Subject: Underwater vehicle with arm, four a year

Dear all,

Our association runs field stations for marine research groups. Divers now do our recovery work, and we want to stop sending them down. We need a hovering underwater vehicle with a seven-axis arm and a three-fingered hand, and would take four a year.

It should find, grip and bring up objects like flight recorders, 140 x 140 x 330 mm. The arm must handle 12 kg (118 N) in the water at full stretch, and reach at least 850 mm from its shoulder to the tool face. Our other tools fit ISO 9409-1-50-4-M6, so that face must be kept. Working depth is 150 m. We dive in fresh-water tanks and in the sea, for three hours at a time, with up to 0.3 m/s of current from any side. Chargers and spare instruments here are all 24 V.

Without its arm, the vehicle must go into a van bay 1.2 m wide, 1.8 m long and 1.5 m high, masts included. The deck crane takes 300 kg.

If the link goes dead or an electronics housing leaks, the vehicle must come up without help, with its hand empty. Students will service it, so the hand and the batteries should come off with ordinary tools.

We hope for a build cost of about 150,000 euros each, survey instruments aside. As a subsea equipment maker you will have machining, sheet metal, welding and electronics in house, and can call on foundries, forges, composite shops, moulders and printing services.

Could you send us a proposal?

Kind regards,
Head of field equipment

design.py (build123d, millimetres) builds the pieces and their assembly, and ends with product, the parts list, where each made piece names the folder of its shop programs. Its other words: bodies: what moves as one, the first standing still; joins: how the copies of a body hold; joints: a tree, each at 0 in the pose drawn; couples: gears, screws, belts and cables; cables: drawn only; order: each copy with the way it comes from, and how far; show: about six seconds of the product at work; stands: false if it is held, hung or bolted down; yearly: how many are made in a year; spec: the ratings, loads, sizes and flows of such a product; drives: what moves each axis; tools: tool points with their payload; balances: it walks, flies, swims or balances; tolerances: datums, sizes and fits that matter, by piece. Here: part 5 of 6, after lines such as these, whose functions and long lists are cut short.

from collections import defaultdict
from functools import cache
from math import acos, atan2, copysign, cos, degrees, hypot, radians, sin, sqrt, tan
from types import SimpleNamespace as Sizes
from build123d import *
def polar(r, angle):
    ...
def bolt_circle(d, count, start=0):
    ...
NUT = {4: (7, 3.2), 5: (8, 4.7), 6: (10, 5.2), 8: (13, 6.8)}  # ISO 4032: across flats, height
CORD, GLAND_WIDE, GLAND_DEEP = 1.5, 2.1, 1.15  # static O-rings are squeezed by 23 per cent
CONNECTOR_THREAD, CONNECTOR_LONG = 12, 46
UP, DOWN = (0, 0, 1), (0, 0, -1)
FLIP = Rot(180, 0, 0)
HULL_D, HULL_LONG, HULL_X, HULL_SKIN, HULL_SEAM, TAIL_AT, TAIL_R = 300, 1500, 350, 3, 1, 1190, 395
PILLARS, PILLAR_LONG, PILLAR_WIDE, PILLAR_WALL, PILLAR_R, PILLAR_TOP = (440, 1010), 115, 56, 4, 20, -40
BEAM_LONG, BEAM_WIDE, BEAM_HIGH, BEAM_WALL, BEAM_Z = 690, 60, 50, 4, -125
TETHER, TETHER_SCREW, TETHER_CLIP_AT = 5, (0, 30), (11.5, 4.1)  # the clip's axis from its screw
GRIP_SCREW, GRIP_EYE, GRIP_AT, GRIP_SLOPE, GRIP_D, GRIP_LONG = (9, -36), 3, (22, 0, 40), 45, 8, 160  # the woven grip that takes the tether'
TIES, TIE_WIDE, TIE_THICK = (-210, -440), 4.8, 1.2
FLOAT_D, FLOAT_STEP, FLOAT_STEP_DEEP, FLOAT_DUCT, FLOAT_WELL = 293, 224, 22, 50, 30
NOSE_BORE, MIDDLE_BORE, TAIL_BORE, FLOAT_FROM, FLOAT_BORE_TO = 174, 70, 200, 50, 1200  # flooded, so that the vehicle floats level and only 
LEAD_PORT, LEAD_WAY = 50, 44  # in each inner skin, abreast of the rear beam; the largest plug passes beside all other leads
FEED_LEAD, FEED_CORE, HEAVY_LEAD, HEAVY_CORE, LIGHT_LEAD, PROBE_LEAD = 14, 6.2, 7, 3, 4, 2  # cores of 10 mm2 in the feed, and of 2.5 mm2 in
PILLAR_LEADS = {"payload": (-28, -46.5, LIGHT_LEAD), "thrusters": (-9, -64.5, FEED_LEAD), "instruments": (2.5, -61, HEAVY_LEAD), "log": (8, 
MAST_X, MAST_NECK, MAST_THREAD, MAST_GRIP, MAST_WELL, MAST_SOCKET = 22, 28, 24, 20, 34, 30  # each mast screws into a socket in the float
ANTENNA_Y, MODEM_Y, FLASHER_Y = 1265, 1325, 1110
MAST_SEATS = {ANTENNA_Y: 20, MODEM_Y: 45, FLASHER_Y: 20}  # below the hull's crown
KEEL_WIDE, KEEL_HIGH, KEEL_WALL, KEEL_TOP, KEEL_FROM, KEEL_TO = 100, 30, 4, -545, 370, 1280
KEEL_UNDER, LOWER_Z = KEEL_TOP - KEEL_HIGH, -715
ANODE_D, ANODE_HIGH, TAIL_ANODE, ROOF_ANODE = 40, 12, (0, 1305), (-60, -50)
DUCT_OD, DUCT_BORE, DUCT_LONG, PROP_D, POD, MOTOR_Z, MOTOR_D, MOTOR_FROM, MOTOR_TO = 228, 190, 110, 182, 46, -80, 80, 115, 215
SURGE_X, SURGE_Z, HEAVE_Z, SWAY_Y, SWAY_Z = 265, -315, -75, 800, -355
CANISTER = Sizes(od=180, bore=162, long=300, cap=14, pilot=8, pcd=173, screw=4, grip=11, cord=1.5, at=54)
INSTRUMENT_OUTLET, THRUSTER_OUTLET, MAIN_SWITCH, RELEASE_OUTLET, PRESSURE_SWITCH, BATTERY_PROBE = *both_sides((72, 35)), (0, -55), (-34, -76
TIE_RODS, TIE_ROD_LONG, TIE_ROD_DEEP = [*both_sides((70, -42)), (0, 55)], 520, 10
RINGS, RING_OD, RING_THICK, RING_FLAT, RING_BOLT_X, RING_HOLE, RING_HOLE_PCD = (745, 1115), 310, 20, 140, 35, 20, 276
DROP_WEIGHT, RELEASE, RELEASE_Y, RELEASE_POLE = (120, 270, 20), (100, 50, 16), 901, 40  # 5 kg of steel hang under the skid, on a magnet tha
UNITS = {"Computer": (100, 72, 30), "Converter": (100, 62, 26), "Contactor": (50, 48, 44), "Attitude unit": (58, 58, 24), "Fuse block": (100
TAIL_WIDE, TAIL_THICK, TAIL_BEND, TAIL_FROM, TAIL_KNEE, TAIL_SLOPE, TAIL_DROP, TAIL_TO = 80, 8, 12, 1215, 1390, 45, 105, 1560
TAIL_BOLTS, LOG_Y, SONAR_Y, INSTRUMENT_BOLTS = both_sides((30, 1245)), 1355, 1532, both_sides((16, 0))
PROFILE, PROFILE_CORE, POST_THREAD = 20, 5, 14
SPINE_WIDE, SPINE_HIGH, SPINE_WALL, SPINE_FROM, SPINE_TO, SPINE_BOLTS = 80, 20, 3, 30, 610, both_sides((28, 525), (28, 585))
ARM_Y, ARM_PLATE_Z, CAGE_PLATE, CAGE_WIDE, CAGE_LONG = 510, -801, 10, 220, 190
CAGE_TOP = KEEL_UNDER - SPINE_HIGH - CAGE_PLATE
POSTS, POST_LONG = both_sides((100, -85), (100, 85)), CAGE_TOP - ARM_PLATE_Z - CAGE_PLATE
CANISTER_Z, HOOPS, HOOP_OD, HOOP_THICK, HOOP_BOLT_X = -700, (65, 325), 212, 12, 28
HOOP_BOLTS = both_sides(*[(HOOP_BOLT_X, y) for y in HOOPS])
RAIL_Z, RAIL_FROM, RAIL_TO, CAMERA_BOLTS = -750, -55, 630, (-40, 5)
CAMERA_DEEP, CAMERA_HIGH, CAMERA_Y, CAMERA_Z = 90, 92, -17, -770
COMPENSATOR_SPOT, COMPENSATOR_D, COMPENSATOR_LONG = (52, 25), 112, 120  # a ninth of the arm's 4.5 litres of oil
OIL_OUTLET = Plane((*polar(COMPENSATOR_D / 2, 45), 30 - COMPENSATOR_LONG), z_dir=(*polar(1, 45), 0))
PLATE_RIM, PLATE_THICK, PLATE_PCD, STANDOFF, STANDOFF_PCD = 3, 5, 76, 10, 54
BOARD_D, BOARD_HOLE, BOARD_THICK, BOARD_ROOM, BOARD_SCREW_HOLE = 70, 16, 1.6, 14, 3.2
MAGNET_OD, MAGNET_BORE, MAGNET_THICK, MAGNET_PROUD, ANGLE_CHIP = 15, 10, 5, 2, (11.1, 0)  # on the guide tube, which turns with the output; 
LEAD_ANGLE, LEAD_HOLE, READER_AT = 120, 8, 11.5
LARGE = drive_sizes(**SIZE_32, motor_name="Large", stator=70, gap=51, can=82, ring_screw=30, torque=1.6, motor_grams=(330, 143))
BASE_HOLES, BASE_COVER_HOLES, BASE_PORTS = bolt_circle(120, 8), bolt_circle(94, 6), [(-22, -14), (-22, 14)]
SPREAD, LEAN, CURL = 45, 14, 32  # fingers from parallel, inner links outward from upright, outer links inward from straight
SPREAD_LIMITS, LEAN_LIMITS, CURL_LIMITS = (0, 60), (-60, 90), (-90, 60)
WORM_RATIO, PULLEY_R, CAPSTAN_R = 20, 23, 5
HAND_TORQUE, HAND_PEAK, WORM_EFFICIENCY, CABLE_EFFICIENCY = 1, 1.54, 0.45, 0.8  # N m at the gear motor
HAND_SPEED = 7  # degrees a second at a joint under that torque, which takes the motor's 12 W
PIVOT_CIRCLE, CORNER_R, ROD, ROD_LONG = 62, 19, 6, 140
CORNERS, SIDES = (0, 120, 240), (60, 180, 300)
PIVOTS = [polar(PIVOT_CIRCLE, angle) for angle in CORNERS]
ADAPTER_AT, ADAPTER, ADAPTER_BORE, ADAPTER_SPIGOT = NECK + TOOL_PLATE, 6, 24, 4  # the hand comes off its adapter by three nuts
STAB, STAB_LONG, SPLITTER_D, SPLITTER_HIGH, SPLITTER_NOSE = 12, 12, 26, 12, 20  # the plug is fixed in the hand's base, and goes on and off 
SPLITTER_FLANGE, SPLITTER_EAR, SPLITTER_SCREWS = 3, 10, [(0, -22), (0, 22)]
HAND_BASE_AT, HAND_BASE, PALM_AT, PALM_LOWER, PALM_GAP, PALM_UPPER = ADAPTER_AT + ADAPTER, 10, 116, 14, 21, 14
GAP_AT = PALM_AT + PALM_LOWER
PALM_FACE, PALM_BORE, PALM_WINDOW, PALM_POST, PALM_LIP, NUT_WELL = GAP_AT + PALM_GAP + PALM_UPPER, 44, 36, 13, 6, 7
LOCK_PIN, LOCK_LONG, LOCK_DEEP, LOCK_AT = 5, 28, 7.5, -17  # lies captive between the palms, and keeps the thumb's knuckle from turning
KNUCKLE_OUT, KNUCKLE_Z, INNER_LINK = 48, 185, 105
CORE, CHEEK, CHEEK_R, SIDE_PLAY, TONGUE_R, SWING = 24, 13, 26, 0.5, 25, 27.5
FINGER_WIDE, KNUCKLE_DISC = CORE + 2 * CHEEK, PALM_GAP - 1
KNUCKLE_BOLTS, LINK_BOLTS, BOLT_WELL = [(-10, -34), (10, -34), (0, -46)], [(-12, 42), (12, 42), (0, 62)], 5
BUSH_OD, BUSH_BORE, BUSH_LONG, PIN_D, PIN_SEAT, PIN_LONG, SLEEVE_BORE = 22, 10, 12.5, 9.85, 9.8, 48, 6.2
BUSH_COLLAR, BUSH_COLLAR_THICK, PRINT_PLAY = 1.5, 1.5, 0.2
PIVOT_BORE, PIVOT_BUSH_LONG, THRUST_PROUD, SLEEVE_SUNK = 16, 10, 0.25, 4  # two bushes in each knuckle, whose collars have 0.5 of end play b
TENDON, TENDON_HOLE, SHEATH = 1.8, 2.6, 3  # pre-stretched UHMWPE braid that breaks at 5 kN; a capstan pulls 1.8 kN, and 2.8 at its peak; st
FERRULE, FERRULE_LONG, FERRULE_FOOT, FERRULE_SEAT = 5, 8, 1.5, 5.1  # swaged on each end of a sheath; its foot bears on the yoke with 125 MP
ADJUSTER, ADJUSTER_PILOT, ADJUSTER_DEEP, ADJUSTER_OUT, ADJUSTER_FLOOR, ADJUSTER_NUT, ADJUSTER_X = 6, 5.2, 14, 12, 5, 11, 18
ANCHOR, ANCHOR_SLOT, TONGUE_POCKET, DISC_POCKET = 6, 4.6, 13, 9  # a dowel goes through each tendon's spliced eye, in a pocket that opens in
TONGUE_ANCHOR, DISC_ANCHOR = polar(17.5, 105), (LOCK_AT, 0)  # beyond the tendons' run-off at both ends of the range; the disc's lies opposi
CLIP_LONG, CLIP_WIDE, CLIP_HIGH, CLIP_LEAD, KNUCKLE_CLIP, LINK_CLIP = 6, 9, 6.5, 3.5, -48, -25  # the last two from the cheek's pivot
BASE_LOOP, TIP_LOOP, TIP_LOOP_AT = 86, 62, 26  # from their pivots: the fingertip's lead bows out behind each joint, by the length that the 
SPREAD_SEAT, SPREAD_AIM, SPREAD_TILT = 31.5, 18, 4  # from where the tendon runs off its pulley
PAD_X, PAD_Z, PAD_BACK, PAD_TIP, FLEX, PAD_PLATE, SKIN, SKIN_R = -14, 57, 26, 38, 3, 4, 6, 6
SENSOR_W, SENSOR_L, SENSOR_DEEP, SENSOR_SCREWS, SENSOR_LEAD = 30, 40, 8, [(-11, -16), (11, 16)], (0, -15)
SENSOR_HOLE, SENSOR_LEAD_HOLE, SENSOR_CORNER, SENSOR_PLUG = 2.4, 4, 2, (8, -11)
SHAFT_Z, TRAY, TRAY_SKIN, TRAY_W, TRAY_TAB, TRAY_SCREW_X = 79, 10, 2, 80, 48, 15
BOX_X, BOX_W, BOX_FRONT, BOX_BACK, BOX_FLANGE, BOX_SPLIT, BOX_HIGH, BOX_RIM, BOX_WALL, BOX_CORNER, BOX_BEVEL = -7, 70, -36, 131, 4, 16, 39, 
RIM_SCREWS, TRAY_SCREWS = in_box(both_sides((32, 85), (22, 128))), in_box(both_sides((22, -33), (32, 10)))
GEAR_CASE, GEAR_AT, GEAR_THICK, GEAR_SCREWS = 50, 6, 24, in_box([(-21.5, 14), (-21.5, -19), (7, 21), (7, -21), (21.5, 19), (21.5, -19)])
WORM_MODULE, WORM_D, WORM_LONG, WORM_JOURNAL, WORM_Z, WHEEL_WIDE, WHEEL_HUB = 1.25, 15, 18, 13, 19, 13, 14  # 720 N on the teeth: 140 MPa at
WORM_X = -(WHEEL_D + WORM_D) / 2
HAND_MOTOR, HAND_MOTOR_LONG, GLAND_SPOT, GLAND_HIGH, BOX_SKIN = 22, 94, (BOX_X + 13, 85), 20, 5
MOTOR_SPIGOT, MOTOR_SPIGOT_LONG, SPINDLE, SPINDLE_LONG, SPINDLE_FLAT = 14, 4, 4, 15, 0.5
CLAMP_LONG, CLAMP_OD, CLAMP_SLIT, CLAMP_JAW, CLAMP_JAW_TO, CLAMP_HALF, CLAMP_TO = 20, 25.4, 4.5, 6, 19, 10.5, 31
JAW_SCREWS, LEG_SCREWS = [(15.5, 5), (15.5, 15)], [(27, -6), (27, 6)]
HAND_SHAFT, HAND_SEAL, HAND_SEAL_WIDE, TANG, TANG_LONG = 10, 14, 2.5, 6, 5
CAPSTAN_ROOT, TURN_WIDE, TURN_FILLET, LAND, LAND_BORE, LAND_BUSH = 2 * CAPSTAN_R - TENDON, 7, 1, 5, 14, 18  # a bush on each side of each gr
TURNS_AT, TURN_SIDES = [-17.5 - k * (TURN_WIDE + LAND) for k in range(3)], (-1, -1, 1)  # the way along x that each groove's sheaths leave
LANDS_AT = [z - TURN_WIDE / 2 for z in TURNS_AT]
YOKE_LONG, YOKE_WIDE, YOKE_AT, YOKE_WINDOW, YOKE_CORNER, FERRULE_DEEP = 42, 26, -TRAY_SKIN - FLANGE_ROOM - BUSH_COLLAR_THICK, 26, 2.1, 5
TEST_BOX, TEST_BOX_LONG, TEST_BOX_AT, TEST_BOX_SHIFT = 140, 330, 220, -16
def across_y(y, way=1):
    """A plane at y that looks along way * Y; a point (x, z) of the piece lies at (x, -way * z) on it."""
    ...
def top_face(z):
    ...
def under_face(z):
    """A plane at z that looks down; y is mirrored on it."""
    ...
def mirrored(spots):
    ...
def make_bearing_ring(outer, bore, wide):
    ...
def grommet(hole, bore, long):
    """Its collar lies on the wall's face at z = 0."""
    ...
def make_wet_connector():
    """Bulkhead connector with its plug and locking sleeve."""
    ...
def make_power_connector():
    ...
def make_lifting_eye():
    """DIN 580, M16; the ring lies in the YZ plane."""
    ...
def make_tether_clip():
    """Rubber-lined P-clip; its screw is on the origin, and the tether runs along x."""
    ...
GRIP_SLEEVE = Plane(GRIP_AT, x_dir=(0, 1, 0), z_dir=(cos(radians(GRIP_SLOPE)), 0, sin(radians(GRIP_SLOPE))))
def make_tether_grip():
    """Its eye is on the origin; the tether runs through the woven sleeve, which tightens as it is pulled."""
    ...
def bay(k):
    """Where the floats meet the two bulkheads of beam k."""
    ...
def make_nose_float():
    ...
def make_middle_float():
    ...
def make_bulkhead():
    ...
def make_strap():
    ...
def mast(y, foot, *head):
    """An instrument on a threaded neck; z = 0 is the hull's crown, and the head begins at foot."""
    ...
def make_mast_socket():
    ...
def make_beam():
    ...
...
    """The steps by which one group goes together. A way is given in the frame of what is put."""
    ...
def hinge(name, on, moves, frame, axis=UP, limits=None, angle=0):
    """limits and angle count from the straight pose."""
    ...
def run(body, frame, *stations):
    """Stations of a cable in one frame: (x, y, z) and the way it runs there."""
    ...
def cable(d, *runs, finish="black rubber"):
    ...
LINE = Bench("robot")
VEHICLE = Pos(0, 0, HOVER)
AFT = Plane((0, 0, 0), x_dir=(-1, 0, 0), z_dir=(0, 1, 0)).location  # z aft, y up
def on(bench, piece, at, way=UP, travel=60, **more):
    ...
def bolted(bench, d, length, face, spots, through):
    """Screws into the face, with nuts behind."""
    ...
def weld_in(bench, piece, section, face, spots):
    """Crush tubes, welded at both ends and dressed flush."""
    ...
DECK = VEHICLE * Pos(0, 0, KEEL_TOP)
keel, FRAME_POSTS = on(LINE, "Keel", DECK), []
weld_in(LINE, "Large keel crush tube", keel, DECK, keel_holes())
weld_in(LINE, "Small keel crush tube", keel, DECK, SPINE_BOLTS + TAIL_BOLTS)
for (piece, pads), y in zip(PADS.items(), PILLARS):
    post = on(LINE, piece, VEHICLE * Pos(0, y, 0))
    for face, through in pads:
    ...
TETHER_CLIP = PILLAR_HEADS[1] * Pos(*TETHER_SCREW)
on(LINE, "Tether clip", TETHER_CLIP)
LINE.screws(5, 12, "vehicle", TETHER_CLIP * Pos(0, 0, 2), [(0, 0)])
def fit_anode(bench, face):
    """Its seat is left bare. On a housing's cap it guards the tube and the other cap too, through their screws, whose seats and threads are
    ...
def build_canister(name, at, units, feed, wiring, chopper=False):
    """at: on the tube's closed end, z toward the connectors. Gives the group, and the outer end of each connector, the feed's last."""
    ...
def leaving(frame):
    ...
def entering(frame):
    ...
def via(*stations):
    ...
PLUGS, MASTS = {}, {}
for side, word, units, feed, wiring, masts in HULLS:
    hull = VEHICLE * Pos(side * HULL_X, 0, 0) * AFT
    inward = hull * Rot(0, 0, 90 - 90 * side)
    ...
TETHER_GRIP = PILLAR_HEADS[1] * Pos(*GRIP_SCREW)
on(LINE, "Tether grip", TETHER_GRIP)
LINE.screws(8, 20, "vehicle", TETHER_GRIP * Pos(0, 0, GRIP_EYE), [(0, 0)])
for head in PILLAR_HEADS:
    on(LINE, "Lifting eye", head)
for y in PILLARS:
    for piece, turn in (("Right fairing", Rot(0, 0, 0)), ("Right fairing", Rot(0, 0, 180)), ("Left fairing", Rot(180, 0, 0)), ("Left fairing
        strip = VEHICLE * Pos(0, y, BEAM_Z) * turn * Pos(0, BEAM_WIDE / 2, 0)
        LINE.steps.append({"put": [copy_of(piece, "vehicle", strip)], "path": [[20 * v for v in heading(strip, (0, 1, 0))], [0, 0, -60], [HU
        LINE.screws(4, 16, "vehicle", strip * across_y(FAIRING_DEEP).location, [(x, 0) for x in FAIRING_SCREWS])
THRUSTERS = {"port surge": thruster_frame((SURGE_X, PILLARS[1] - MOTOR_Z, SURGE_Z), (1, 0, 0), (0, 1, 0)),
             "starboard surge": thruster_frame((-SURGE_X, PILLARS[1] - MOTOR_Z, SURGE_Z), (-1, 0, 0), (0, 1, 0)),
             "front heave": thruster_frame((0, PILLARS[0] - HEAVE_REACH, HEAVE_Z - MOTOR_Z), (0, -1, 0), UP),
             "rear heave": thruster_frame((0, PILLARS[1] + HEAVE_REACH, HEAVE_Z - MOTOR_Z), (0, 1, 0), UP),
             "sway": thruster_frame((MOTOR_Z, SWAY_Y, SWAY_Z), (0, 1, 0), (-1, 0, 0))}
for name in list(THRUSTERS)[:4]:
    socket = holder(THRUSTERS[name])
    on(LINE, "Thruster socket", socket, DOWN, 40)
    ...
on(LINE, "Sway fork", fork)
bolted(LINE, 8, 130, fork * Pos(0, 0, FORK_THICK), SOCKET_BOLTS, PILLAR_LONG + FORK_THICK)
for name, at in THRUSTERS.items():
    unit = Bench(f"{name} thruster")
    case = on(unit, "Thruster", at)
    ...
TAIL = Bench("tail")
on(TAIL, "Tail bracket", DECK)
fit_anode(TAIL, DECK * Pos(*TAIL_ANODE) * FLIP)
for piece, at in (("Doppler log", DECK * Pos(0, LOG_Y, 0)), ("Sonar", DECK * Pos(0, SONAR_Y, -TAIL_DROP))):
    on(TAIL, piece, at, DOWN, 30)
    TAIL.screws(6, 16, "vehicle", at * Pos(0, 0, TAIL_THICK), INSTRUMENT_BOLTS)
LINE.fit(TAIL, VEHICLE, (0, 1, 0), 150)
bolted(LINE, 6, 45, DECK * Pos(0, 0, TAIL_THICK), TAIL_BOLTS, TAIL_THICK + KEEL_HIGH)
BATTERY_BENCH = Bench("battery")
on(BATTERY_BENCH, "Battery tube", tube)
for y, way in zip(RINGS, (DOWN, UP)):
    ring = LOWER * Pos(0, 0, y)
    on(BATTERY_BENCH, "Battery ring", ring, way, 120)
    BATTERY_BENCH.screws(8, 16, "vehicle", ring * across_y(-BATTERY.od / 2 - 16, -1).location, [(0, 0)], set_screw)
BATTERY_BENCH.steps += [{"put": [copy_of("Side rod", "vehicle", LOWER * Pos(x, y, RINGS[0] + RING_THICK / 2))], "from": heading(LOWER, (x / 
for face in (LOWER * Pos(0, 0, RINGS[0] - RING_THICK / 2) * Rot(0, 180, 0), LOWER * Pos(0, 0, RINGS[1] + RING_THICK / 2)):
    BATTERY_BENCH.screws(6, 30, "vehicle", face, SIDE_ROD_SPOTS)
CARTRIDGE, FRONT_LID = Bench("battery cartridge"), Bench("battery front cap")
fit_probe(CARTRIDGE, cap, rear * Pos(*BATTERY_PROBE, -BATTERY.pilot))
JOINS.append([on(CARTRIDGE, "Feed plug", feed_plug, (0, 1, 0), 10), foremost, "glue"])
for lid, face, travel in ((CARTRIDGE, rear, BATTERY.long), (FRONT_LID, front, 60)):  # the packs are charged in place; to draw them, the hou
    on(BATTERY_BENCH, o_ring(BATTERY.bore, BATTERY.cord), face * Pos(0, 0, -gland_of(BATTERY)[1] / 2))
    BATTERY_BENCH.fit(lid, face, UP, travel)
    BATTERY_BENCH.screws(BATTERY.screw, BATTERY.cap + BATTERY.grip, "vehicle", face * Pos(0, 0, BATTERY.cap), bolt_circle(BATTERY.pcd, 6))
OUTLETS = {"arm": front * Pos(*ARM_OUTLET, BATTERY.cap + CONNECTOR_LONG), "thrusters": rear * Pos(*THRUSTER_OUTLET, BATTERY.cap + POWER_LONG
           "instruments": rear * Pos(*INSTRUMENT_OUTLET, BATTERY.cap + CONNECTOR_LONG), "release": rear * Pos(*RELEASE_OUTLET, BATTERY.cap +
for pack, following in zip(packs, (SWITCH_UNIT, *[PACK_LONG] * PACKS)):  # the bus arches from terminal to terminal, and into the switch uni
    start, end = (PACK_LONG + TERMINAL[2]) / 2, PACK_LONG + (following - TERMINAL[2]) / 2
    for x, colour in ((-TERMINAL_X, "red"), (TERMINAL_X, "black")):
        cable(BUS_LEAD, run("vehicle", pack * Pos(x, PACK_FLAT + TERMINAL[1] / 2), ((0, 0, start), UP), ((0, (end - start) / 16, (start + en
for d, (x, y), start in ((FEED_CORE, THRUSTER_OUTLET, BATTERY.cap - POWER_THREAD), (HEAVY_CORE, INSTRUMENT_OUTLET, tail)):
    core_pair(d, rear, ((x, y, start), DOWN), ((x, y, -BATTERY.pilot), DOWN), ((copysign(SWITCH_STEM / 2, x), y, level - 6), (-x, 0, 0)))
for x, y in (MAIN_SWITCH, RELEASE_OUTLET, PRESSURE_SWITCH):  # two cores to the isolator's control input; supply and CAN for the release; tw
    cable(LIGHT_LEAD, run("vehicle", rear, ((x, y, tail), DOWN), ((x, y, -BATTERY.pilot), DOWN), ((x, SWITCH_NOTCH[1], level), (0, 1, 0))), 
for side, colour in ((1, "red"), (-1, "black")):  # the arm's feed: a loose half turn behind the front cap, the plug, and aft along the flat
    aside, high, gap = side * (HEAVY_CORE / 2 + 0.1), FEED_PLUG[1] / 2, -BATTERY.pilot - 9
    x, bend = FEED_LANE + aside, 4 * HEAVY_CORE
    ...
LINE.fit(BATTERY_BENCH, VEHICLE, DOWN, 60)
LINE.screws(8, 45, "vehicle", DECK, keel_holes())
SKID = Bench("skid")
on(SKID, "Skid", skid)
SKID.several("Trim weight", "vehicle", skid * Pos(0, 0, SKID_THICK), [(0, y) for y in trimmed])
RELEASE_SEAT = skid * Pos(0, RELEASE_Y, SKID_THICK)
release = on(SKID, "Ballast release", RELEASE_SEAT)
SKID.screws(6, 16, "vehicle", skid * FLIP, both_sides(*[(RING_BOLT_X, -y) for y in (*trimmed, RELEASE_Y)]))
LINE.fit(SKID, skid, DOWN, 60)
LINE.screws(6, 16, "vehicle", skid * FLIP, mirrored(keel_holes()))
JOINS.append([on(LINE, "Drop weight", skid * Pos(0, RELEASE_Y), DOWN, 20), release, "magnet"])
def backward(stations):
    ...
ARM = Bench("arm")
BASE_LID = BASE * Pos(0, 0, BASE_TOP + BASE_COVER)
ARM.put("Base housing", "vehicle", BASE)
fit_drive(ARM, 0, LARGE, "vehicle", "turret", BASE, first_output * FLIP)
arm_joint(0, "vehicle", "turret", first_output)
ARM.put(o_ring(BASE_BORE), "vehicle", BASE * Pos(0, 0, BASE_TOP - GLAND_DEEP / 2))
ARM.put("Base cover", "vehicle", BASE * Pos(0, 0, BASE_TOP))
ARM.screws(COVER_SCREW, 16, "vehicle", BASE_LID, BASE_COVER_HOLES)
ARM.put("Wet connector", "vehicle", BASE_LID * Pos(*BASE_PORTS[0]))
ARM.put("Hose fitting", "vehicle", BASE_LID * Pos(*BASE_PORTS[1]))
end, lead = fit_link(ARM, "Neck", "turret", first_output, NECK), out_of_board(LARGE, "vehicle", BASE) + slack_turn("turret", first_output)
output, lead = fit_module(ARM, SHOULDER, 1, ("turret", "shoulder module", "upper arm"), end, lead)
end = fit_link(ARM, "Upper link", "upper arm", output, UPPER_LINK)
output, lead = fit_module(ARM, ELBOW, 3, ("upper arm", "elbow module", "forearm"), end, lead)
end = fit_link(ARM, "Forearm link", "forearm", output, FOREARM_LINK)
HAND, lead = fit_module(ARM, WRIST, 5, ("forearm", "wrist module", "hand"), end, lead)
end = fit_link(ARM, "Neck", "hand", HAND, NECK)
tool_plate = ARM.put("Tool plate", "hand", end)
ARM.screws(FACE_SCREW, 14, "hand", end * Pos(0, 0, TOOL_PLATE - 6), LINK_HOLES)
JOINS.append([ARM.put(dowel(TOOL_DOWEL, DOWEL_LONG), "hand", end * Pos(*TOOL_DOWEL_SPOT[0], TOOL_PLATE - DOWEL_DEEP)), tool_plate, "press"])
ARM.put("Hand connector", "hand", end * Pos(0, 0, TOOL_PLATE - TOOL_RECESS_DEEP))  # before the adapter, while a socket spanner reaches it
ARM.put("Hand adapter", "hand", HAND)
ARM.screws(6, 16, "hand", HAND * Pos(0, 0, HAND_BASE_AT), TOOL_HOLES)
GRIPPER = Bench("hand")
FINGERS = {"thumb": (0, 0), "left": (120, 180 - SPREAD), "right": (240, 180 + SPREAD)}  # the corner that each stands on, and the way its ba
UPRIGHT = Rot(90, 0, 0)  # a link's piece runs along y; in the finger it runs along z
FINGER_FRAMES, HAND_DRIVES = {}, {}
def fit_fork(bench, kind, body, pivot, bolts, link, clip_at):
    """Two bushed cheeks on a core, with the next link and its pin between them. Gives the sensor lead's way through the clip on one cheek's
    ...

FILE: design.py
def build_finger(name, corner, back):
    root = HAND * Pos(*polar(PIVOT_CIRCLE, corner)) * Rot(0, 0, back)
    base = root * Pos(KNUCKLE_OUT, 0, KNUCKLE_Z)
    inner = base * Rot(0, LEAN, 0) * UPRIGHT
    outer = inner * Pos(0, INNER_LINK, 0) * Rot(0, 0, CURL)
    knuckle, near, far = "hand" if name == "thumb" else f"{name} knuckle", f"{name} inner link", f"{name} outer link"
    finger, middle, tip = Bench(f"{name} finger"), Bench(near), Bench(far)
    pad = outer * PAD.location

    outer_link = tip.put("Outer link", far, outer)
    pin = tip.put("Finger pin", far, outer * Pos(0, 0, -PIN_LONG / 2))
    tip.put(dowel(ANCHOR, CORE), far, outer * Pos(*TONGUE_ANCHOR, -CORE / 2))
    tip.put("Sensor board", far, pad * Pos(0, 0, -SENSOR_DEEP))
    tip.screws(2.2, 6.5, far, pad * Pos(0, 0, BOARD_THICK - SENSOR_DEEP), SENSOR_SCREWS, tapping_screw)
    potting = tip.put("Potting", far, pad, in_place="poured")
    ring = tip.put("Flexible ring", far, pad)
    cushion = Bench(f"{name} pad")
    plate, mirror, skin = (cushion.put(piece, far, pad * Pos(0, 0, FLEX), way) for piece, way in (("Pad plate", UP), ("Mirror", DOWN), ("Fingertip skin", UP)))
    tip.fit(cushion, pad, UP, 30)
    JOINS.extend([[pin, outer_link, "press"],  # the pins are knurled in the middle
                  [potting, outer_link, "glue"], [ring, outer_link, "glue"], [plate, ring, "glue"], [mirror, plate, "glue"], [skin, plate, "glue"]])

    inner_link = middle.put("Inner link", near, inner)
    JOINS.append([middle.put("Finger pin", near, inner * Pos(0, 0, -PIN_LONG / 2)), inner_link, "press"])
    middle.put(dowel(ANCHOR, CORE), near, inner * Pos(*TONGUE_ANCHOR, -CORE / 2))
    for seat in (OPENING_SEAT, CLOSING_SEAT):
        middle.put("Cable adjuster", near, inner * seat.location, travel=ADJUSTER_DEEP + 2)
    upper_clip = fit_fork(middle, "Link cheek", near, inner * Pos(0, INNER_LINK, 0), [(x, y - INNER_LINK) for x, y in LINK_BOLTS], tip, LINK_CLIP)
    core = finger.put("Knuckle core", knuckle, root)
    for face in (under_face(GAP_AT + SIDE_PLAY + KNUCKLE_DISC + THRUST_PROUD), top_face(GAP_AT + SIDE_PLAY - THRUST_PROUD)):
        JOINS.append([finger.put("Pivot bush", knuckle, root * face.location, DOWN), core, "press"])
    finger.several("Cable adjuster", knuckle, root * under_face(GAP_AT + SIDE_PLAY).location, [(KNUCKLE_OUT + side * ADJUSTER_X, 0) for side in (-1, 1)], travel=ADJUSTER_DEEP + 2)
    if name != "thumb":
        finger.put(dowel(LOCK_PIN, KNUCKLE_DISC), knuckle, root * Pos(*DISC_ANCHOR, GAP_AT + SIDE_PLAY), travel=KNUCKLE_DISC + 2)
    lower_clip = fit_fork(finger, "Knuckle cheek", knuckle, base * UPRIGHT, KNUCKLE_BOLTS, middle, KNUCKLE_CLIP)
    GRIPPER.fit(finger, HAND, UP, 60)

    if name != "thumb":
        hinge(f"{name} spread", "hand", knuckle, root * Pos(0, 0, GAP_AT + PALM_GAP / 2), DOWN if name == "left" else UP, SPREAD_LIMITS, SPREAD)
    hinge(f"{name} base", knuckle, near, base, (0, 1, 0), LEAN_LIMITS, LEAN)
    hinge(f"{name} knuckle", near, far, outer, DOWN, CURL_LIMITS, -CURL)
    FINGER_FRAMES[name] = Sizes(corner=HAND * Rot(0, 0, corner), root=root, inner=inner, pad=pad, knuckle=knuckle, near=near, far=far, clips=(lower_clip, upper_clip))


def from_splitter(corner, side):
    """One of the splitter's six leads, low over the base and out past the rod at a corner of the palm."""
    z = HAND_BASE_AT + HAND_BASE + SPLITTER_HIGH / 2
    return run("hand", corner, ((*polar(SPLITTER_D / 2, side * 15), z), (*polar(1, side * 15), 0)), ((PIVOT_CIRCLE + 4, side * 14, z - 2), (1, 0, 0)))


def fit_hand_drive(name, angle, joints):
    """One sealed drive on its tray. Its capstan pulls the cable loops of the joints, each in a groove of its own."""
    at, wheel_body, worm_body = HAND * side_frame(angle, SHAFT_Z).location * Pos(-BOX_X, 0, TRAY), f"{name} capstan", f"{name} worm"
    tray, bearings, box, lid, gear = (Bench(f"{name} {group}") for group in ("tray", "yoke", "drive box", "lid", "gear"))
    plate, yoke = tray.put("Drive tray", "hand", at), bearings.put("Capstan yoke", "hand", at)
    for z in reversed(LANDS_AT):  # in by the window, and pressed home through the bore above
        bush = copy_of("Capstan bush", "hand", at * under_face(z).location)
        bearings.steps.append({"put": [bush], "path": [heading(at, (0, 0, LAND)), heading(at, (0, YOKE_WIDE, 0))]})
        JOINS.append([bush, yoke, "press"])
    JOINS.append([bearings.put("Pivot bush", "hand", at * under_face(YOKE_AT + BUSH_COLLAR_THICK).location, DOWN), yoke, "press"])
    bearings.put("Capstan", wheel_body, at)
    for seat in (yoke_seat(turn, pull) for turn in range(len(TURNS_AT))[-len(joints):] for pull in (-1, 1)):
        bearings.put("Sheath ferrule", "hand", at * seat.location, travel=FERRULE_LONG)
    tray.fit(bearings, at, DOWN, 20)
    JOINS.append([yoke, plate, "glue"])
    GRIPPER.fit(tray, at, UP, 60)
    GRIPPER.screws(3.5, 16, "hand", at * Pos(0, 0, -4), tray_fixings(), tapping_screw)

    axis = at * WORM.location
    case, wheel = gear.unit([("Worm case", "hand"), ("Worm wheel", wheel_body)], at)
    worm = copy_of("Worm", worm_body, axis)
    gear.steps[-1]["put"].append(worm)
    clamp = gear.put("Motor clamp", "hand", axis, travel=30)
    gear.screws(3, 25, "hand", axis * Pos(0, 0, CLAMP_LONG), LEG_SCREWS)
    motor, spindle = gear.unit([("Hand motor", "hand"), ("Hand motor shaft", worm_body)], axis, travel=CLAMP_LONG + SPINDLE_LONG + 5)
    gear.screws(3, 16, "hand", axis * JAW_FACE.location, JAW_SCREWS)
    shaft = gear.put("Drive shaft", wheel_body, at, DOWN)
    box.put("Drive box", "hand", at)
    box.put("Potted gland", "hand", at * Pos(*GLAND_SPOT, BOX_HIGH))
    box.fit(gear, at, DOWN, 60)
    box.screws(3, 25, "hand", at * under_face(GEAR_AT + 4).location, mirrored(GEAR_SCREWS))
    box.put("Drive box seal", "hand", at * Pos(0, 0, BOX_SPLIT + GLAND_DEEP / 2), DOWN)
    cover = lid.put("Drive lid", "hand", at)
    for z in (HAND_SEAL_WIDE, 0):
        JOINS.append([lid.put("Shaft ring", "hand", at * Pos(0, 0, z), DOWN), cover, "press"])
    box.fit(lid, at, DOWN, 40)
    box.screws(3, 8, "hand", at * Pos(0, 0, BOX_SPLIT + BOX_FLANGE), RIM_SCREWS)
    GRIPPER.fit(box, at, UP, 40)
    GRIPPER.screws(2.9, 16, "hand", at * Pos(0, 0, BOX_SPLIT + BOX_FLANGE), TRAY_SCREWS, tapping_screw)
    JOINS.extend([[motor, clamp, "clamp"], [spindle, worm, "glue"]])  # the spindle slides in and its flat drives the worm; retaining compound takes up the play
    JOINS.append([shaft, wheel, "glue"])  # the flat drives; retaining compound keeps the shaft in

    ratio = PULLEY_R / CAPSTAN_R
    hinge(wheel_body, "hand", wheel_body, at)
    hinge(worm_body, "hand", worm_body, axis)
    COUPLES.append({"follows": wheel_body, "drive": joints[0], "ratio": ratio, "cable": True})
    COUPLES.extend({"follows": joint, "drive": wheel_body, "ratio": 1 / ratio, "cable": True} for joint in joints[1:])
    COUPLES.append({"follows": worm_body, "drive": wheel_body, "ratio": WORM_RATIO, "between": [worm, wheel], "unit": True})
    gain = WORM_RATIO * WORM_EFFICIENCY * ratio * CABLE_EFFICIENCY  # for the group's joints together; a fingertip is limited to 150 N by its sensor
    DRIVES.append({"joint": joints[0], "by": [motor, spindle], "rated": round(HAND_TORQUE * gain), "peak": round(HAND_PEAK * gain), "speed": HAND_SPEED})  # the worm locks itself
    cable(LIGHT_LEAD, from_splitter(HAND * Rot(0, 0, angle - 60), 1),
          run("hand", at, ((BOX_X + 62, 44, 45), (-0.2, 1, 0.7)), ((GLAND_SPOT[0] + 12, GLAND_SPOT[1] - 18, BOX_HIGH + GLAND_HIGH + 26), (-0.5, 1, 0)), ((*GLAND_SPOT, BOX_HIGH + GLAND_HIGH), DOWN), ((*GLAND_SPOT, BOX_HIGH - BOX_SKIN), DOWN)),
          run("hand", at, ((GLAND_SPOT[0], GLAND_SPOT[1] + 14, WORM_Z), (0, 1, 0)), ((WORM_X + HAND_MOTOR / 2, GLAND_SPOT[1] + 28, WORM_Z), (-1, 0, 0))),
          finish="white rubber")
    HAND_DRIVES[name] = at


def tendon(drive, finger, pull, body, seat, beyond, last="hand"):
    """Half a cable loop: from its capstan along its way to the adjuster in a seat, and beyond it to the pulley. The sheath covers the way, from ferrule to ferrule."""
    start, end = HAND_DRIVES[drive] * yoke_seat(GROOVES[drive][finger], pull).location, seat * Pos(0, 0, ADJUSTER_FLOOR)
    if drive != "spread":
        GRIPPER.put("Sheath ferrule", body, end, travel=FERRULE_LONG)
    way = [((x, y, z), (*polar(cos(radians(climb)), bearing), sin(radians(climb)))) for x, y, z, bearing, climb in SHEATH_WAYS[drive, finger, pull]]
    sheathed = run("hand", start, ((0, 0, FERRULE_LONG), UP)) + run("hand", HAND, *way[:-1]) + run(last, HAND, way[-1]) + run(body, end, ((0, 0, FERRULE_LONG), DOWN))
    cable(TENDON, run(f"{drive} capstan", start, ((0, 0, FERRULE_DEEP - YOKE_LONG / 2), UP)), sheathed, run(body, seat, ((0, 0, -ADJUSTER_DEEP), DOWN)), beyond, finish="light grey plastic")
    cable(SHEATH, run("hand", start, ((0, 0, FERRULE_FOOT), UP)), sheathed, run(body, end, ((0, 0, FERRULE_FOOT), DOWN)),
          finish="stainless steel")  # its acetal liner runs on through the yoke's side and the adjuster, so that the braid touches no metal edge


GRIPPER.put("Hand base", "hand", HAND)
SPLITTER = HAND * Pos(0, 0, HAND_BASE_AT + HAND_BASE)
GRIPPER.put("Hand plug", "hand", SPLITTER)
GRIPPER.screws(2.9, 9.5, "hand", SPLITTER * Pos(0, 0, SPLITTER_FLANGE), SPLITTER_SCREWS, tapping_screw)
GRIPPER.several(nut(ROD), "hand", HAND * Pos(0, 0, HAND_BASE_AT + PRINT_PLAY), PIVOTS, DOWN, 10)
GRIPPER.several("Threaded rod", "hand", HAND * Pos(0, 0, PALM_FACE - 1.5), PIVOTS, travel=150)
for z in (HAND_BASE_AT + HAND_BASE, PALM_AT - NUT[ROD][1]):
    GRIPPER.several(nut(ROD), "hand", HAND * Pos(0, 0, z), PIVOTS, travel=130)
GRIPPER.put("Lower palm", "hand", HAND)
GRIPPER.put(dowel(LOCK_PIN, LOCK_LONG), "hand", HAND * Pos(PIVOT_CIRCLE + LOCK_AT, 0, GAP_AT - LOCK_DEEP))
GRIPPER.several("Spread sleeve", "hand", HAND * Pos(0, 0, GAP_AT - SLEEVE_SUNK), PIVOTS)
for name, (corner, back) in FINGERS.items():
    build_finger(name, corner, back)
PALM = Bench("upper palm")
PALM.put("Upper palm", "hand", HAND)
for seat in spread_seats().values():
    PALM.put("Cable adjuster", "hand", HAND * seat.location, travel=ADJUSTER_DEEP + 2)
for seat in spread_seats().values():  # the spread sheaths are laid in through the windows while the palm is open
    floor = HAND * seat.location * Pos(0, 0, ADJUSTER_FLOOR)
    PALM.steps.append({"put": [copy_of("Sheath ferrule", "hand", floor)], "path": [heading(floor, (0, 0, FERRULE_LONG + 2)), heading(HAND, (0, 0, -2 * PALM_GAP))]})
GRIPPER.fit(PALM, HAND, UP, 40)
GRIPPER.several(nut(ROD), "hand", HAND * Pos(0, 0, PALM_FACE - NUT_WELL), PIVOTS, travel=12)
fit_hand_drive("grip", SIDES[0], [f"{name} base" for name in FINGERS])
fit_hand_drive("spread", SIDES[1], ["left spread", "right spread"])
fit_hand_drive("curl", SIDES[2], [f"{name} knuckle" for name in FINGERS])
# Each sheath leaves its yoke sideways and sweeps round under the palm, bent to R 20 or more in any pose: x, y, z, bearing and climb along its way
SHEATH_WAYS = {
    ("grip", "thumb", 1): [(55, -6, 74, 350, -2), (100, -5, 77, 8, 22)],
    ("grip", "thumb", -1): [(58, -6, 84, 0, 3), (82, -3, 94, 8, 43), (90, -1, 106, 24, 68)],
    ("grip", "left", 1): [(-25, 45, 75, 165, -31), (-45, 58, 67, 133, -3)],
    ("grip", "left", -1): [(-34, 63, 82, 147, 27)],
    ("grip", "right", 1): [(-24, 49, 89, 198, 16), (-46, 27, 98, 251, 11), (-44, -23, 88, 275, -42), (-55, -54, 71, 244, -3)],
    ("grip", "right", -1): [(-10, 50, 72, 179, -12), (-26, 46, 68, 209, -15), (-48, -48, 73, 268, 32)],
    ("curl", "thumb", 1): [(72, -11, 71, 357, -21), (175, -6, 144, 352, 107)],
    ("curl", "thumb", -1): [(59, -6, 65, 12, -18), (188, 6, 120, 0, 75)],
    ("curl", "left", 1): [(49, -15, 86, 62, 10), (52, 10, 92, 105, 16), (-23, 60, 82, 153, -39), (-32, 65, 76, 146, -22), (-106, 138, 142, 139, 102)],
    ("curl", "left", -1): [(55, 0, 69, 84, -15), (-23, 70, 54, 137, 12), (-132, 140, 135, 130, 68)],
    ("curl", "right", 1): [(-40, -50, 68, 229, -9), (-116, -130, 144, 230, 109)],
    ("curl", "right", -1): [(-43, -52, 89, 225, 12), (-126, -145, 120, 255, 65)],
    ("spread", "left", 1): [(-17, -65, 80, 297, 11), (10, -89, 106, 357, 55), (23, -79, 129, 68, 43), (22, -46, 144, 105, 4)],
    ("spread", "left", -1): [(-21, -66, 83, 296, 24), (2, -84, 113, 9, 55), (15, -72, 133, 67, 36), (10, -24, 148, 116, 5)],
    ("spread", "right", 1): [(-22, 61, 73, 89, 5), (1, 101, 101, 15, 47), (26, 86, 131, 294, 31), (15, 17, 141, 243, 2)],
    ("spread", "right", -1): [(-17, 59, 83, 81, 7), (1, 90, 105, 25, 49), (22, 82, 134, 302, 39), (21, 26, 148, 239, -4)]}
GROOVES = {"grip": {"right": 0, "left": 1, "thumb": 2}, "spread": {"left": 1, "right": 2}, "curl": {"left": 0, "thumb": 1, "right": 2}}  # which of a capstan's grooves works each finger
for name, f in FINGER_FRAMES.items():
    for pull in (-1, 1):
        x = KNUCKLE_OUT + pull * ADJUSTER_X
        tendon("grip", name, pull, f.knuckle, f.root * under_face(GAP_AT + SIDE_PLAY).location * Pos(x, 0),
               run(f.knuckle, f.root, ((x, 0, KNUCKLE_Z - SWING), UP)) + run(f.near, f.inner, ((pull * PULLEY_R, 0, 0), (0, 1, 0))))
        seat, pulley = (OPENING_SEAT, Vector(PULLEY_R, INNER_LINK - 5)) if pull > 0 else (CLOSING_SEAT, CLOSING_TANGENT)
        start = seat.offset(-ADJUSTER_DEEP).origin
        tendon("curl", name, pull, f.near, f.inner * seat.location,
               run(f.near, f.inner, (start + (pulley - start) / 10, pulley - start)) + run(f.far, f.inner, (pulley, pulley - start)), last=f.knuckle)
        if name != "thumb":  # the left finger's loop is crossed, so that the two fingers spread in mirror
            seat = HAND * spread_seats()[FINGERS[name][0], -pull if name == "left" else pull].location
            tendon("spread", name, pull, "hand", seat, run(f.knuckle, seat, ((0, 0, -SPREAD_SEAT), DOWN)))
    cable(LIGHT_LEAD, from_splitter(f.corner, -1), f.clips[0], run(f.knuckle, f.root, ((KNUCKLE_OUT + BASE_LOOP, -(CORE + CHEEK) / 2, KNUCKLE_Z), (0.4, 0, 1))), f.clips[1],
          run(f.far, f.inner, ((TIP_LOOP, INNER_LINK + TIP_LOOP_AT, CORE / 2), (0, 1, -0.2))),
          run(f.far, f.pad, ((*SENSOR_LEAD, PAD_X - CHEEK_R - 4), UP), ((*SENSOR_LEAD, BOARD_THICK - SENSOR_DEEP), UP), ((*SENSOR_PLUG, BOARD_THICK - SENSOR_DEEP + 3), (1, 0.5, -0.3))), finish="light grey rubber")  # four cores to the fingertip sensor, potted in the link
ARM.fit(GRIPPER, HAND, UP, 60)
for x, y in PIVOTS:
    ARM.steps.append({"put": [copy_of(nut(ROD), "hand", HAND * Pos(x, y, ADAPTER_AT - NUT[ROD][1]))], "path": [heading(HAND, (0, 0, -8)), heading(HAND, (3 * x, 3 * y, 0))]})
grasped = HAND * Pos(TEST_BOX_SHIFT, 0, TEST_BOX_AT) * Rot(0, 0, 45)
ARM.put("Test box", "recorder", grasped, travel=200)
JOINTS.append({"name": "recorder", "type": "slide", "on": "hand", "moves": "recorder", "at": point(grasped, 0, 0, 0), "axis": heading(grasped, UP), "range": [0, 260],
               "loose": True})  # the pads hold it by friction
TOOLS.append({"on": "Upper palm-1", "at": point(HAND, 0, 0, KNUCKLE_Z + INNER_LINK), "payload_kg": 12})

# The payload frame goes together round the arm's base, and under the keel last
PAYLOAD = Bench("payload")
PAYLOAD.steps = ARM.steps
floor, roof = VEHICLE * Pos(0, ARM_Y, ARM_PLATE_Z), VEHICLE * Pos(0, ARM_Y, CAGE_TOP)
CAGE = Bench("cage")
on(CAGE, "Arm plate", floor)
CAGE.several("Post", "vehicle", floor * Pos(0, 0, CAGE_PLATE), POSTS)
CAGE.screws(6, 20, "vehicle", floor * FLIP, POSTS)
PAYLOAD.fit(CAGE, VEHICLE, UP, 120)
PAYLOAD.screws(6, 20, "vehicle", floor * Pos(0, 0, CAGE_PLATE), BASE_HOLES)
ROOF = Bench("cage roof")
on(ROOF, "Cage roof", roof)
fit_anode(ROOF, roof * Pos(*ROOF_ANODE) * FLIP)
compensator = roof * Pos(*COMPENSATOR_SPOT) * Rot(0, 0, 90)
on(ROOF, "Compensator", compensator, DOWN)
ROOF.screws(6, 20, "vehicle", compensator * Pos(0, 0, CAGE_PLATE), INSTRUMENT_BOLTS)
PAYLOAD.fit(ROOF, VEHICLE, UP, 120)
PAYLOAD.screws(6, 20, "vehicle", roof * Pos(0, 0, CAGE_PLATE), POSTS)
bow = VEHICLE * Pos(0, 0, CANISTER_Z) * AFT
BOW, PLUGS["arm"] = build_canister("arm canister", bow * Pos(0, 0, CANISTER.at), ("Converter", "Contactor", "Computer"), HEAVY_CORE, [*6 * [(2, LIGHT_LEAD)], (0, LIGHT_LEAD), (1, HEAVY_LEAD)], chopper=True)
for y, way in zip(HOOPS, (DOWN, UP)):
    on(BOW, "Hoop", bow * Pos(0, 0, y), way, 120)
    BOW.screws(6, 12, "vehicle", bow * Pos(0, 0, y) * across_y(-CANISTER.od / 2 - 12, -1).location, [(0, 0)], set_screw)
spine, SPINE = VEHICLE * Pos(0, 0, KEEL_UNDER), Bench("spine")
weld_in(SPINE, "Spine crush tube", on(SPINE, "Spine", spine), spine, SPINE_BOLTS + HOOP_BOLTS)
BOW.fit(SPINE, spine, UP, 60)
BOW.screws(6, 30, "vehicle", spine, HOOP_BOLTS)
PAYLOAD.fit(BOW, VEHICLE, (0, -1, 0), 250)
for side in (1, -1):
    on(PAYLOAD, "Rail", VEHICLE * Pos(side * (CAGE_WIDE + PROFILE) / 2, RAIL_FROM, RAIL_Z) * AFT, (-side, 0, 0))
    face = VEHICLE * Plane((side * (CAGE_WIDE / 2 + PROFILE), 0, RAIL_Z), x_dir=(0, 1, 0), z_dir=(side, 0, 0)).location
    bolted(PAYLOAD, 5, 45, face, [(ARM_Y + y, 0) for x, y in POSTS if x > 0], 2 * PROFILE)
    if side > 0:
        on(PAYLOAD, "Camera", VEHICLE * Pos(0, CAMERA_Y, CAMERA_Z), (0, -1, 0), 100)
    PAYLOAD.screws(5, 30, "vehicle", face, [(y, 0) for y in (*CAMERA_BOLTS, *HOOPS)])
LINE.fit(PAYLOAD, VEHICLE, (0, -1, -1), 60)
LINE.screws(6, 60, "vehicle", DECK, SPINE_BOLTS)

# The vehicle's harness
LEAD_SLOTS = {side: [*bolt_circle(FEED_LEAD + HEAVY_LEAD + 1, 6), (0, 0)] for side in (-1, 1)}
SKIN_X, REAR, FACE_Y = HULL_X - HULL_D / 2, PILLARS[1], PILLARS[1] - PILLAR_LONG / 2 - 7
FORE, BACK = (0, -1, 0), (0, 1, 0)


def into_hull(side, d=HEAVY_LEAD):
    """Through the lead port, aft through the last bulkhead, round in the tail float's bore, and on to the next free connector of that hull's canister."""
    (y, z), plug = LEAD_SLOTS[side].pop(), PLUGS[side].pop()
    lane, back = Vector(side * (HULL_X - 47 - y), bay(1)[1], z - 31), (plug * Pos(0, 0, 90)).position - VEHICLE.position
    across = Vector(lane.X - back.X, 0, lane.Z - back.Z)
    span = max(across.length, 6.5 * d)
    out = back + across.normalized() * span
    return via(*[((side * (SKIN_X + x), REAR + y, z), (side, 0, 0)) for x in (-12, 15)], ((lane.X - side * 42, REAR + y, lane.Z + 6), (side, 0, -0.4)), (lane, BACK), (out, BACK),
               ((out + back) / 2 + Vector(BACK) * span / 2, -across), (back, FORE)) + entering(plug)


def up_the_pillar(lead, y):
    """Forward along the keel from y, past the rear pillar, up its front under the ties, and over toward a hull."""
    u, v, d = PILLAR_LEADS[lead]
    side = copysign(1, u)
    return via(((u + side * 36, y, KEEL_TOP + 22), FORE), ((u + side * 36, REAR - 45, KEEL_TOP + 14), FORE), ((u + side * 14, REAR + v - 8, KEEL_TOP + 40), (-side, 0, 1.5)), ((u, REAR + v, KEEL_TOP + 90), UP), ((u, REAR + v, BEAM_Z - 35), UP),
               ((u + side * 26, REAR + v, BEAM_Z + 25), (side, 0.2, 1.3)), ((u + side * 90, FACE_Y + 30, -30), (side, 0.6, 0.6)))


def from_thruster(name, way):
    return run("vehicle", THRUSTERS[name], ((4 - MOTOR_FROM, 37 * way[1], MOTOR_Z + 37 * way[2]), way))


for lead, side in (("instruments", 1), ("thrusters", -1)):
    d = PILLAR_LEADS[lead][2]
    cable(d, leaving(OUTLETS[lead]), via(((side * 88, 1330, LOWER_Z + 85), UP), ((side * 66, 1260, KEEL_TOP + 14), (-side * 0.2, -1, 0.3))), up_the_pillar(lead, 1150), into_hull(side, d))
for name, side in (("port surge", 1), ("starboard surge", -1)):
    over = via(((90, FACE_Y, -70), (-1, 0, 0.6)), ((0, FACE_Y - 4, -25), (-1, 0, 0))) if side > 0 else via(((-120, FACE_Y + 25, -40), (0, 0.6, 1)))
    cable(HEAVY_LEAD, from_thruster(name, DOWN), via(((side * 140, FACE_Y - 8, SURGE_Z + 70), UP)), over, into_hull(-1))
cable(HEAVY_LEAD, from_thruster("front heave", (0, -1, 0)), via(((-110, PILLARS[0] - 90, HEAVE_Z), (-0.4, 1, 0)), ((-160, 700, -50), BACK), ((-150, REAR - 50, -12), BACK)), into_hull(-1))
cable(HEAVY_LEAD, from_thruster("rear heave", (0, 1, 0)), via(((-110, REAR + 90, -40), (-0.2, -1, 0.4))), into_hull(-1))
cable(HEAVY_LEAD, from_thruster("sway", DOWN), via(((60, SWAY_Y - 110, SWAY_Z + 90), UP), ((0, SWAY_Y, -130), (-0.5, 1, 0.6)), ((-130, REAR - 50, -28), (-0.6, 1, 0.3))), into_hull(-1))
cable(HEAVY_LEAD, backward(into_hull(1)), via(((0, FACE_Y, -8), (-1, 0, 0))), into_hull(-1))
for piece, at in MASTS.items():
    side = round(copysign(1, at.position.X))
    y, lane = round(at.position.Y), side * HULL_X + (at.position.Y - FLASHER_Y) / 20 - 5
    cable(LIGHT_LEAD, run("vehicle", at, ((0, 0, -MAST_SEATS[y] - MAST_GRIP), DOWN), ((0, 0, FLOAT_DUCT / 2 - HULL_D / 2), DOWN)),
          via(*[((lane, aft, 0), FORE) for aft in sorted({y - 30, min(y, FLOAT_BORE_TO) - 30}, reverse=True)]), entering(PLUGS[side].pop()))

cable(LIGHT_LEAD, via(((23, LOG_Y, KEEL_TOP - 35), (1, 0, 0)), ((58, LOG_Y - 30, KEEL_TOP), (0, -1, 1))), up_the_pillar("log", 1200), into_hull(1))
cable(LIGHT_LEAD, via(((23, SONAR_Y, KEEL_TOP - TAIL_DROP - 12), (1, 0, 0)), ((56, SONAR_Y - 40, KEEL_TOP - 80), (0, -1, 1)), ((50, TAIL_KNEE, KEEL_TOP + 16), FORE)), up_the_pillar("sonar", 1200), into_hull(1))
x, z = polar(RING_HOLE_PCD / 2, -20)  # the release's lead goes aft through a hole of the rear ring
cable(LIGHT_LEAD, run("vehicle", RELEASE_SEAT, ((RELEASE[0] / 2, 0, RELEASE[2] / 2), (1, 0, 0)), ((115, 45, 28), (0.6, 1, 0.6))),
      via(*[((x, RINGS[1] + y, LOWER_Z + z), BACK) for y in (-40, 60)], ((66, 1300, LOWER_Z + RELEASE_OUTLET[1]), (-1, 0, 0))), entering(OUTLETS["release"]))

# The payload: feed, arm, data link, camera, and the oil hose
cable(HEAVY_LEAD, leaving(OUTLETS["arm"]), via(((-34, ARM_Y, -655), (0.3, -1, 0))), entering(PLUGS["arm"][-1]))
cable(HEAVY_LEAD, leaving(PLUGS["arm"][7]), via(((-44, 445, -730), (-0.4, 0.2, 1)), ((-42, 470, -682), (0.6, 1, 0))), entering(BASE_LID * Pos(*BASE_PORTS[0], CONNECTOR_LONG)))
u, v, _ = PILLAR_LEADS["payload"]
cable(LIGHT_LEAD, leaving(PLUGS["arm"][1]), via(((-85, 462, -650), (-1, 0.3, 0.6)), ((-120, 455, -600), UP), ((-62, 412, KEEL_TOP + 5), (1, -0.6, 0.8)), ((u, PILLARS[0] + v, KEEL_TOP + 70), UP), ((u, PILLARS[0] + v, BEAM_Z + 20), UP),
                                                ((-44, PILLARS[0], -70), (0, 1, 0.1)), ((-20, 700, -70), BACK), ((50, FACE_Y - 20, -40), (1, 1, 0.4))), into_hull(1))
cable(LIGHT_LEAD, leaving(PLUGS["arm"][0]), via(((-90, 470, -700), (-1, 0, 0)), ((-122, 400, -715), FORE), ((-122, 50, -715), FORE), ((-90, 0, -695), (1, -0.3, 0)), ((-70, CAMERA_Y, CAMERA_Z + CAMERA_HIGH / 2), DOWN)))
cable(8, leaving(compensator * OIL_OUTLET.location * Pos(0, 0, 6)), via(((-22, ARM_Y + 80, -695), (-1, -0.2, 0)), ((-42, ARM_Y + 44, -694), (0.3, -1, 0))), entering(BASE_LID * Pos(*BASE_PORTS[1], 20)), finish="clear")
cable(TETHER, backward(into_hull(1)), run("vehicle", TETHER_CLIP, *[((x, *TETHER_CLIP_AT), (-1, 0, 0)) for x in (30, -6)]),  # data tether with an aramid core of 3 kN; it is slack from the plug to the grip
      run("vehicle", TETHER_GRIP, ((-56, 40, 10), (0, -1, 0.15)), ((-14, 0, 20), (1, 0, 0.25))), run("vehicle", TETHER_GRIP * GRIP_SLEEVE.location, ((0, 0, 0), UP), ((0, 0, GRIP_LONG), UP)),
      via(((HULL_X, REAR, 220), (1, 0, 0)), ((780, REAR, 180), (1, 0, 0)), ((1070, REAR, 290), (1, 0, 1)), ((1370, REAR, 710), (0.7, 0, 1))))
for piece, post, y in zip(("Front cable tie", "Rear cable tie"), FRAME_POSTS, PILLARS):
    JOINS.extend([on(LINE, piece, VEHICLE * Pos(0, y, z), in_place="tied"), post, "tie"] for z in TIES)


def placed(name, piece):
    return [at * piece for at in PLACES[name]]


if __name__ == "__main__":
    assembly = Compound(children=[
        *placed("Keel", make_keel()),  # Keel
        *placed("Large keel crush tube", make_large_keel_crush_tube()),  # Large keel crush tube
        *placed("Small keel crush tube", make_small_keel_crush_tube()),  # Small keel crush tube
        *placed("Front pillar", make_front_pillar()),  # Front pillar
        *placed("Long pillar crush tube", make_long_pillar_crush_tube()),  # Long pillar crush tube
        *placed("Beam", make_beam()),  # Beam
        *placed("Beam crush tube", make_beam_crush_tube()),  # Beam crush tube
        *placed("Rear pillar", make_rear_pillar()),  # Rear pillar
        *placed("Pillar cap", make_pillar_cap()),  # Pillar cap
        *placed("Short pillar crush tube", make_short_pillar_crush_tube()),  # Short pillar crush tube
        *placed("Bulkhead", make_bulkhead()),  # Bulkhead
        *placed("Middle float", make_middle_float()),  # Middle float
        *placed("Canister tube", make_canister_tube()),  # Canister tube
        *placed("Connector cap", make_connector_cap()),  # Connector cap
        *placed("Electronics tray", make_electronics_tray()),  # Electronics tray
        *placed("Blind cap", make_blind_cap()),  # Blind cap
        *placed("Nose float", make_nose_float()),  # Nose float
        *placed("Port tail float", make_port_tail_float()),  # Port tail float
        *placed("Mast socket", make_mast_socket()),  # Mast socket
        *placed("Port inner skin", make_port_inner_skin()),  # Port inner skin
        *placed("Outer skin", make_outer_skin()),  # Outer skin
        *placed("Starboard tail float", make_starboard_tail_float()),  # Starboard tail float
        *placed("Starboard inner skin", make_starboard_inner_skin()),  # Starboard inner skin
        *placed("Right fairing", make_right_fairing()),  # Right fairing
        *placed("Left fairing", make_left_fairing()),  # Left fairing
        *placed("Thruster socket", make_thruster_socket()),  # Thruster socket
        *placed("Sway fork", make_sway_fork()),  # Sway fork
        *placed("Sway collar", make_sway_collar()),  # Sway collar
        *placed("Tail bracket", make_tail_bracket()),  # Tail bracket
        *placed("Battery tube", make_battery_tube()),  # Battery tube
        *placed("Battery ring", make_battery_ring()),  # Battery ring
        *placed("Side rod", make_side_rod()),  # Side rod
        *placed("Battery front cap", make_battery_front_cap()),  # Battery front cap
        *placed("Battery rear cap", make_battery_rear_cap()),  # Battery rear cap
        *placed("Skid", make_skid()),  # Skid
        *placed("Drop weight", make_drop_weight()),  # Drop weight
        *placed("Base housing", make_base_housing()),  # Base housing
        *placed("Large gear housing", make_large_gear_housing()),  # Large gear housing
        *placed("Large seal cap", make_large_seal_cap()),  # Large seal cap
        *placed("Large output flange", make_large_output_flange()),  # Large output flange
        *placed("Large guide tube", make_large_guide_tube()),  # Large guide tube
        *placed("Large clamp washer", make_large_clamp_washer()),  # Large clamp washer
        *placed("Large motor housing", make_large_motor_housing()),  # Large motor housing
        *placed("Large rotor shaft", make_large_rotor_shaft()),  # Large rotor shaft
        *placed("Large end plate", make_large_end_plate()),  # Large end plate
        *placed("Joint board", make_joint_board()),  # Joint board
        *placed("Base cover", make_base_cover()),  # Base cover
        *placed("Neck", make_neck()),  # Neck
        *placed("Bracket", make_bracket()),  # Bracket
        *placed("Shoulder housing", make_shoulder_housing()),  # Shoulder housing
        *placed("Shoulder motor housing", make_shoulder_motor_housing()),  # Shoulder motor housing
        *placed("Shoulder end plate", make_shoulder_end_plate()),  # Shoulder end plate
        *placed("Large cover", make_large_cover()),  # Large cover
        *placed("Bracket cap", make_bracket_cap()),  # Bracket cap
        *placed("Upper link", make_upper_link()),  # Upper link
        *placed("Elbow housing", make_elbow_housing()),  # Elbow housing
        *placed("Small gear housing", make_small_gear_housing()),  # Small gear housing
        *placed("Small seal cap", make_small_seal_cap()),  # Small seal cap
        *placed("Small output flange", make_small_output_flange()),  # Small output flange
        *placed("Small guide tube", make_small_guide_tube()),  # Small guide tube
        *placed("Small clamp washer", make_small_clamp_washer()),  # Small clamp washer
        *placed("Small motor housing", make_small_motor_housing()),  # Small motor housing
        *placed("Small rotor shaft", make_small_rotor_shaft()),  # Small rotor shaft
        *placed("Small end plate", make_small_end_plate()),  # Small end plate
        *placed("Forearm link", make_forearm_link()),  # Forearm link
        *placed("Wrist housing", make_wrist_housing()),  # Wrist housing
        *placed("Small cover", make_small_cover()),  # Small cover
        *placed("Tool plate", make_tool_plate()),  # Tool plate
        *placed("Hand adapter", make_hand_adapter()),  # Hand adapter
        *placed("Hand base", make_hand_base()),  # Hand base
        *placed("Lower palm", make_lower_palm()),  # Lower palm
        *placed("Spread sleeve", make_spread_sleeve()),  # Spread sleeve
        *placed("Outer link", make_outer_link()),  # Outer link
        *placed("Finger pin", make_finger_pin()),  # Finger pin
        *placed("Sensor board", make_sensor_board()),  # Sensor board
        *placed("Flexible ring", make_flexible_ring()),  # Flexible ring
        *placed("Pad plate", make_pad_plate()),  # Pad plate
        *placed("Fingertip skin", make_fingertip_skin()),  # Fingertip skin
        *placed("Inner link", make_inner_link()),  # Inner link
        *placed("Link cheek", make_link_cheek()),  # Link cheek
        *placed("Bush", make_bush()),  # Bush
        *placed("Pivot bush", make_pivot_bush()),  # Pivot bush
        *placed("Lead clip", make_lead_clip()),  # Lead clip
        *placed("Knuckle core", make_knuckle_core()),  # Knuckle core
        *placed("Knuckle cheek", make_knuckle_cheek()),  # Knuckle cheek
        *placed("Upper palm", make_upper_palm()),  # Upper palm
        *placed("Drive tray", make_drive_tray()),  # Drive tray
        *placed("Capstan yoke", make_capstan_yoke()),  # Capstan yoke
        *placed("Capstan bush", make_capstan_bush()),  # Capstan bush
        *placed("Capstan", make_capstan()),  # Capstan
        *placed("Drive shaft", make_drive_shaft()),  # Drive shaft
        *placed("Motor clamp", make_motor_clamp()),  # Motor clamp
        *placed("Drive box", make_drive_box()),  # Drive box
        *placed("Drive lid", make_drive_lid()),  # Drive lid
        *placed("Arm plate", make_arm_plate()),  # Arm plate
        *placed("Post", make_post()),  # Post
        *placed("Cage roof", make_cage_roof()),  # Cage roof
        *placed("Hoop", make_hoop()),  # Hoop
        *placed("Spine", make_spine()),  # Spine
        *placed("Spine crush tube", make_spine_crush_tube()),  # Spine crush tube
        *placed("Rail", make_rail()),  # Rail
        *placed("Wet connector", make_wet_connector()),  # Wet connector
        *placed("Power connector", make_power_connector()),  # Power connector
        *placed("Leak probe", make_leak_probe()),  # Leak probe
        *placed("Fuse block", cased_unit(*UNITS["Fuse block"])),  # Fuse block
        *placed("Brake chopper", cased_unit(*UNITS["Brake chopper"])),  # Brake chopper
        *placed("Lifting eye", make_lifting_eye()),  # Lifting eye
        *placed("Tether clip", make_tether_clip()),  # Tether clip
        *placed("Tether grip", make_tether_grip()),  # Tether grip
        *placed("Front cable tie", cable_tie("payload")),  # Front cable tie
        *placed("Rear cable tie", cable_tie("thrusters", "sonar")),  # Rear cable tie
        *placed("Computer", cased_unit(*UNITS["Computer"])),  # Computer
        *placed("Converter", cased_unit(*UNITS["Converter"])),  # Converter
        *placed("Attitude unit", cased_unit(*UNITS["Attitude unit"])),  # Attitude unit
        *placed("Hull grommet", grommet(LEAD_PORT, LEAD_WAY, 5)),  # Hull grommet
        *placed("Strap", make_strap()),  # Strap
        *placed("Antenna", mast(ANTENNA_Y, 2, (30, 2, 3), (30, 250, 8))),  # Antenna
        *placed("Contactor", cased_unit(*UNITS["Contactor"])),  # Contactor
        *placed("Flasher", mast(FLASHER_Y, 2, (15, 2), (15, 70), (8, 76), (8, 195), (20, 195, 2), (20, 240, 3))),  # Flasher
        *placed("Acoustic modem", mast(MODEM_Y, -12, (38, -12, 2), (38, 50, 8))),  # Acoustic modem
        *placed("Thruster", make_thruster()),  # Thruster
        *placed("Propeller", make_propeller()),  # Propeller
        *placed("Anode", make_anode()),  # Anode
        *placed("Doppler log", make_doppler_log()),  # Doppler log
        *placed("Sonar", make_sonar()),  # Sonar
        *placed("Vent valve", make_vent_valve()),  # Vent valve
        *placed("Battery pack", make_battery_pack()),  # Battery pack
        *placed("Tie rod", make_threaded_rod(TIE_ROD_LONG)),  # Tie rod
        *placed("Feed plug", make_feed_plug()),  # Feed plug
        *placed("Switch unit", make_switch_unit()),  # Switch unit
        *placed("Main switch", make_main_switch()),  # Main switch
        *placed("Pressure switch", make_pressure_switch()),  # Pressure switch
        *placed("Trim weight", make_trim_weight()),  # Trim weight
        *placed("Ballast release", make_ballast_release()),  # Ballast release
        *placed("Large roller outer ring", roller_ring(LARGE, True)),  # Large roller outer ring
        *placed("Large roller inner ring", roller_ring(LARGE, False)),  # Large roller inner ring
        *placed("Rotary seal", make_rotary_seal()),  # Rotary seal
        *placed("Large flexspline", flexspline(LARGE)),  # Large flexspline
        *placed("Large circular spline", circular_spline(LARGE)),  # Large circular spline
        *placed("Nose bearing outer ring", make_bearing_ring(37, 29, 7)),  # Nose bearing outer ring
        *placed("Nose bearing inner ring", make_bearing_ring(28.8, 25, 7)),  # Nose bearing inner ring
        *placed("Large stator", stator(LARGE)),  # Large stator
        *placed("Large rotor", rotor(LARGE)),  # Large rotor
        *placed("Large wave generator", wave_generator(LARGE)),  # Large wave generator
        *placed("Tail bearing outer ring", make_bearing_ring(26, 20.1, 5)),  # Tail bearing outer ring
        *placed("Tail bearing inner ring", make_bearing_ring(19.9, 17, 5)),  # Tail bearing inner ring
        *placed("Wave spring", make_wave_spring()),  # Wave spring
        *placed("Retaining ring", make_retaining_ring()),  # Retaining ring
        *placed("Motor grommet", grommet(LEAD_HOLE, 6, PLATE_THICK)),  # Motor grommet
        *placed("Large brake star", make_brake_star()),  # Large brake star
        *placed("Encoder ring", make_encoder_ring()),  # Encoder ring
        *placed("Brake solenoid", make_brake_solenoid()),  # Brake solenoid
        *placed("Standoff", make_standoff()),  # Standoff
        *placed("Encoder head", make_encoder_head()),  # Encoder head
        *placed("Bus connector", make_bus_connector()),  # Bus connector
        *placed("Angle magnet", make_bearing_ring(MAGNET_OD, MAGNET_BORE, MAGNET_THICK)),  # Angle magnet
        *placed("Hose fitting", make_hose_fitting()),  # Hose fitting
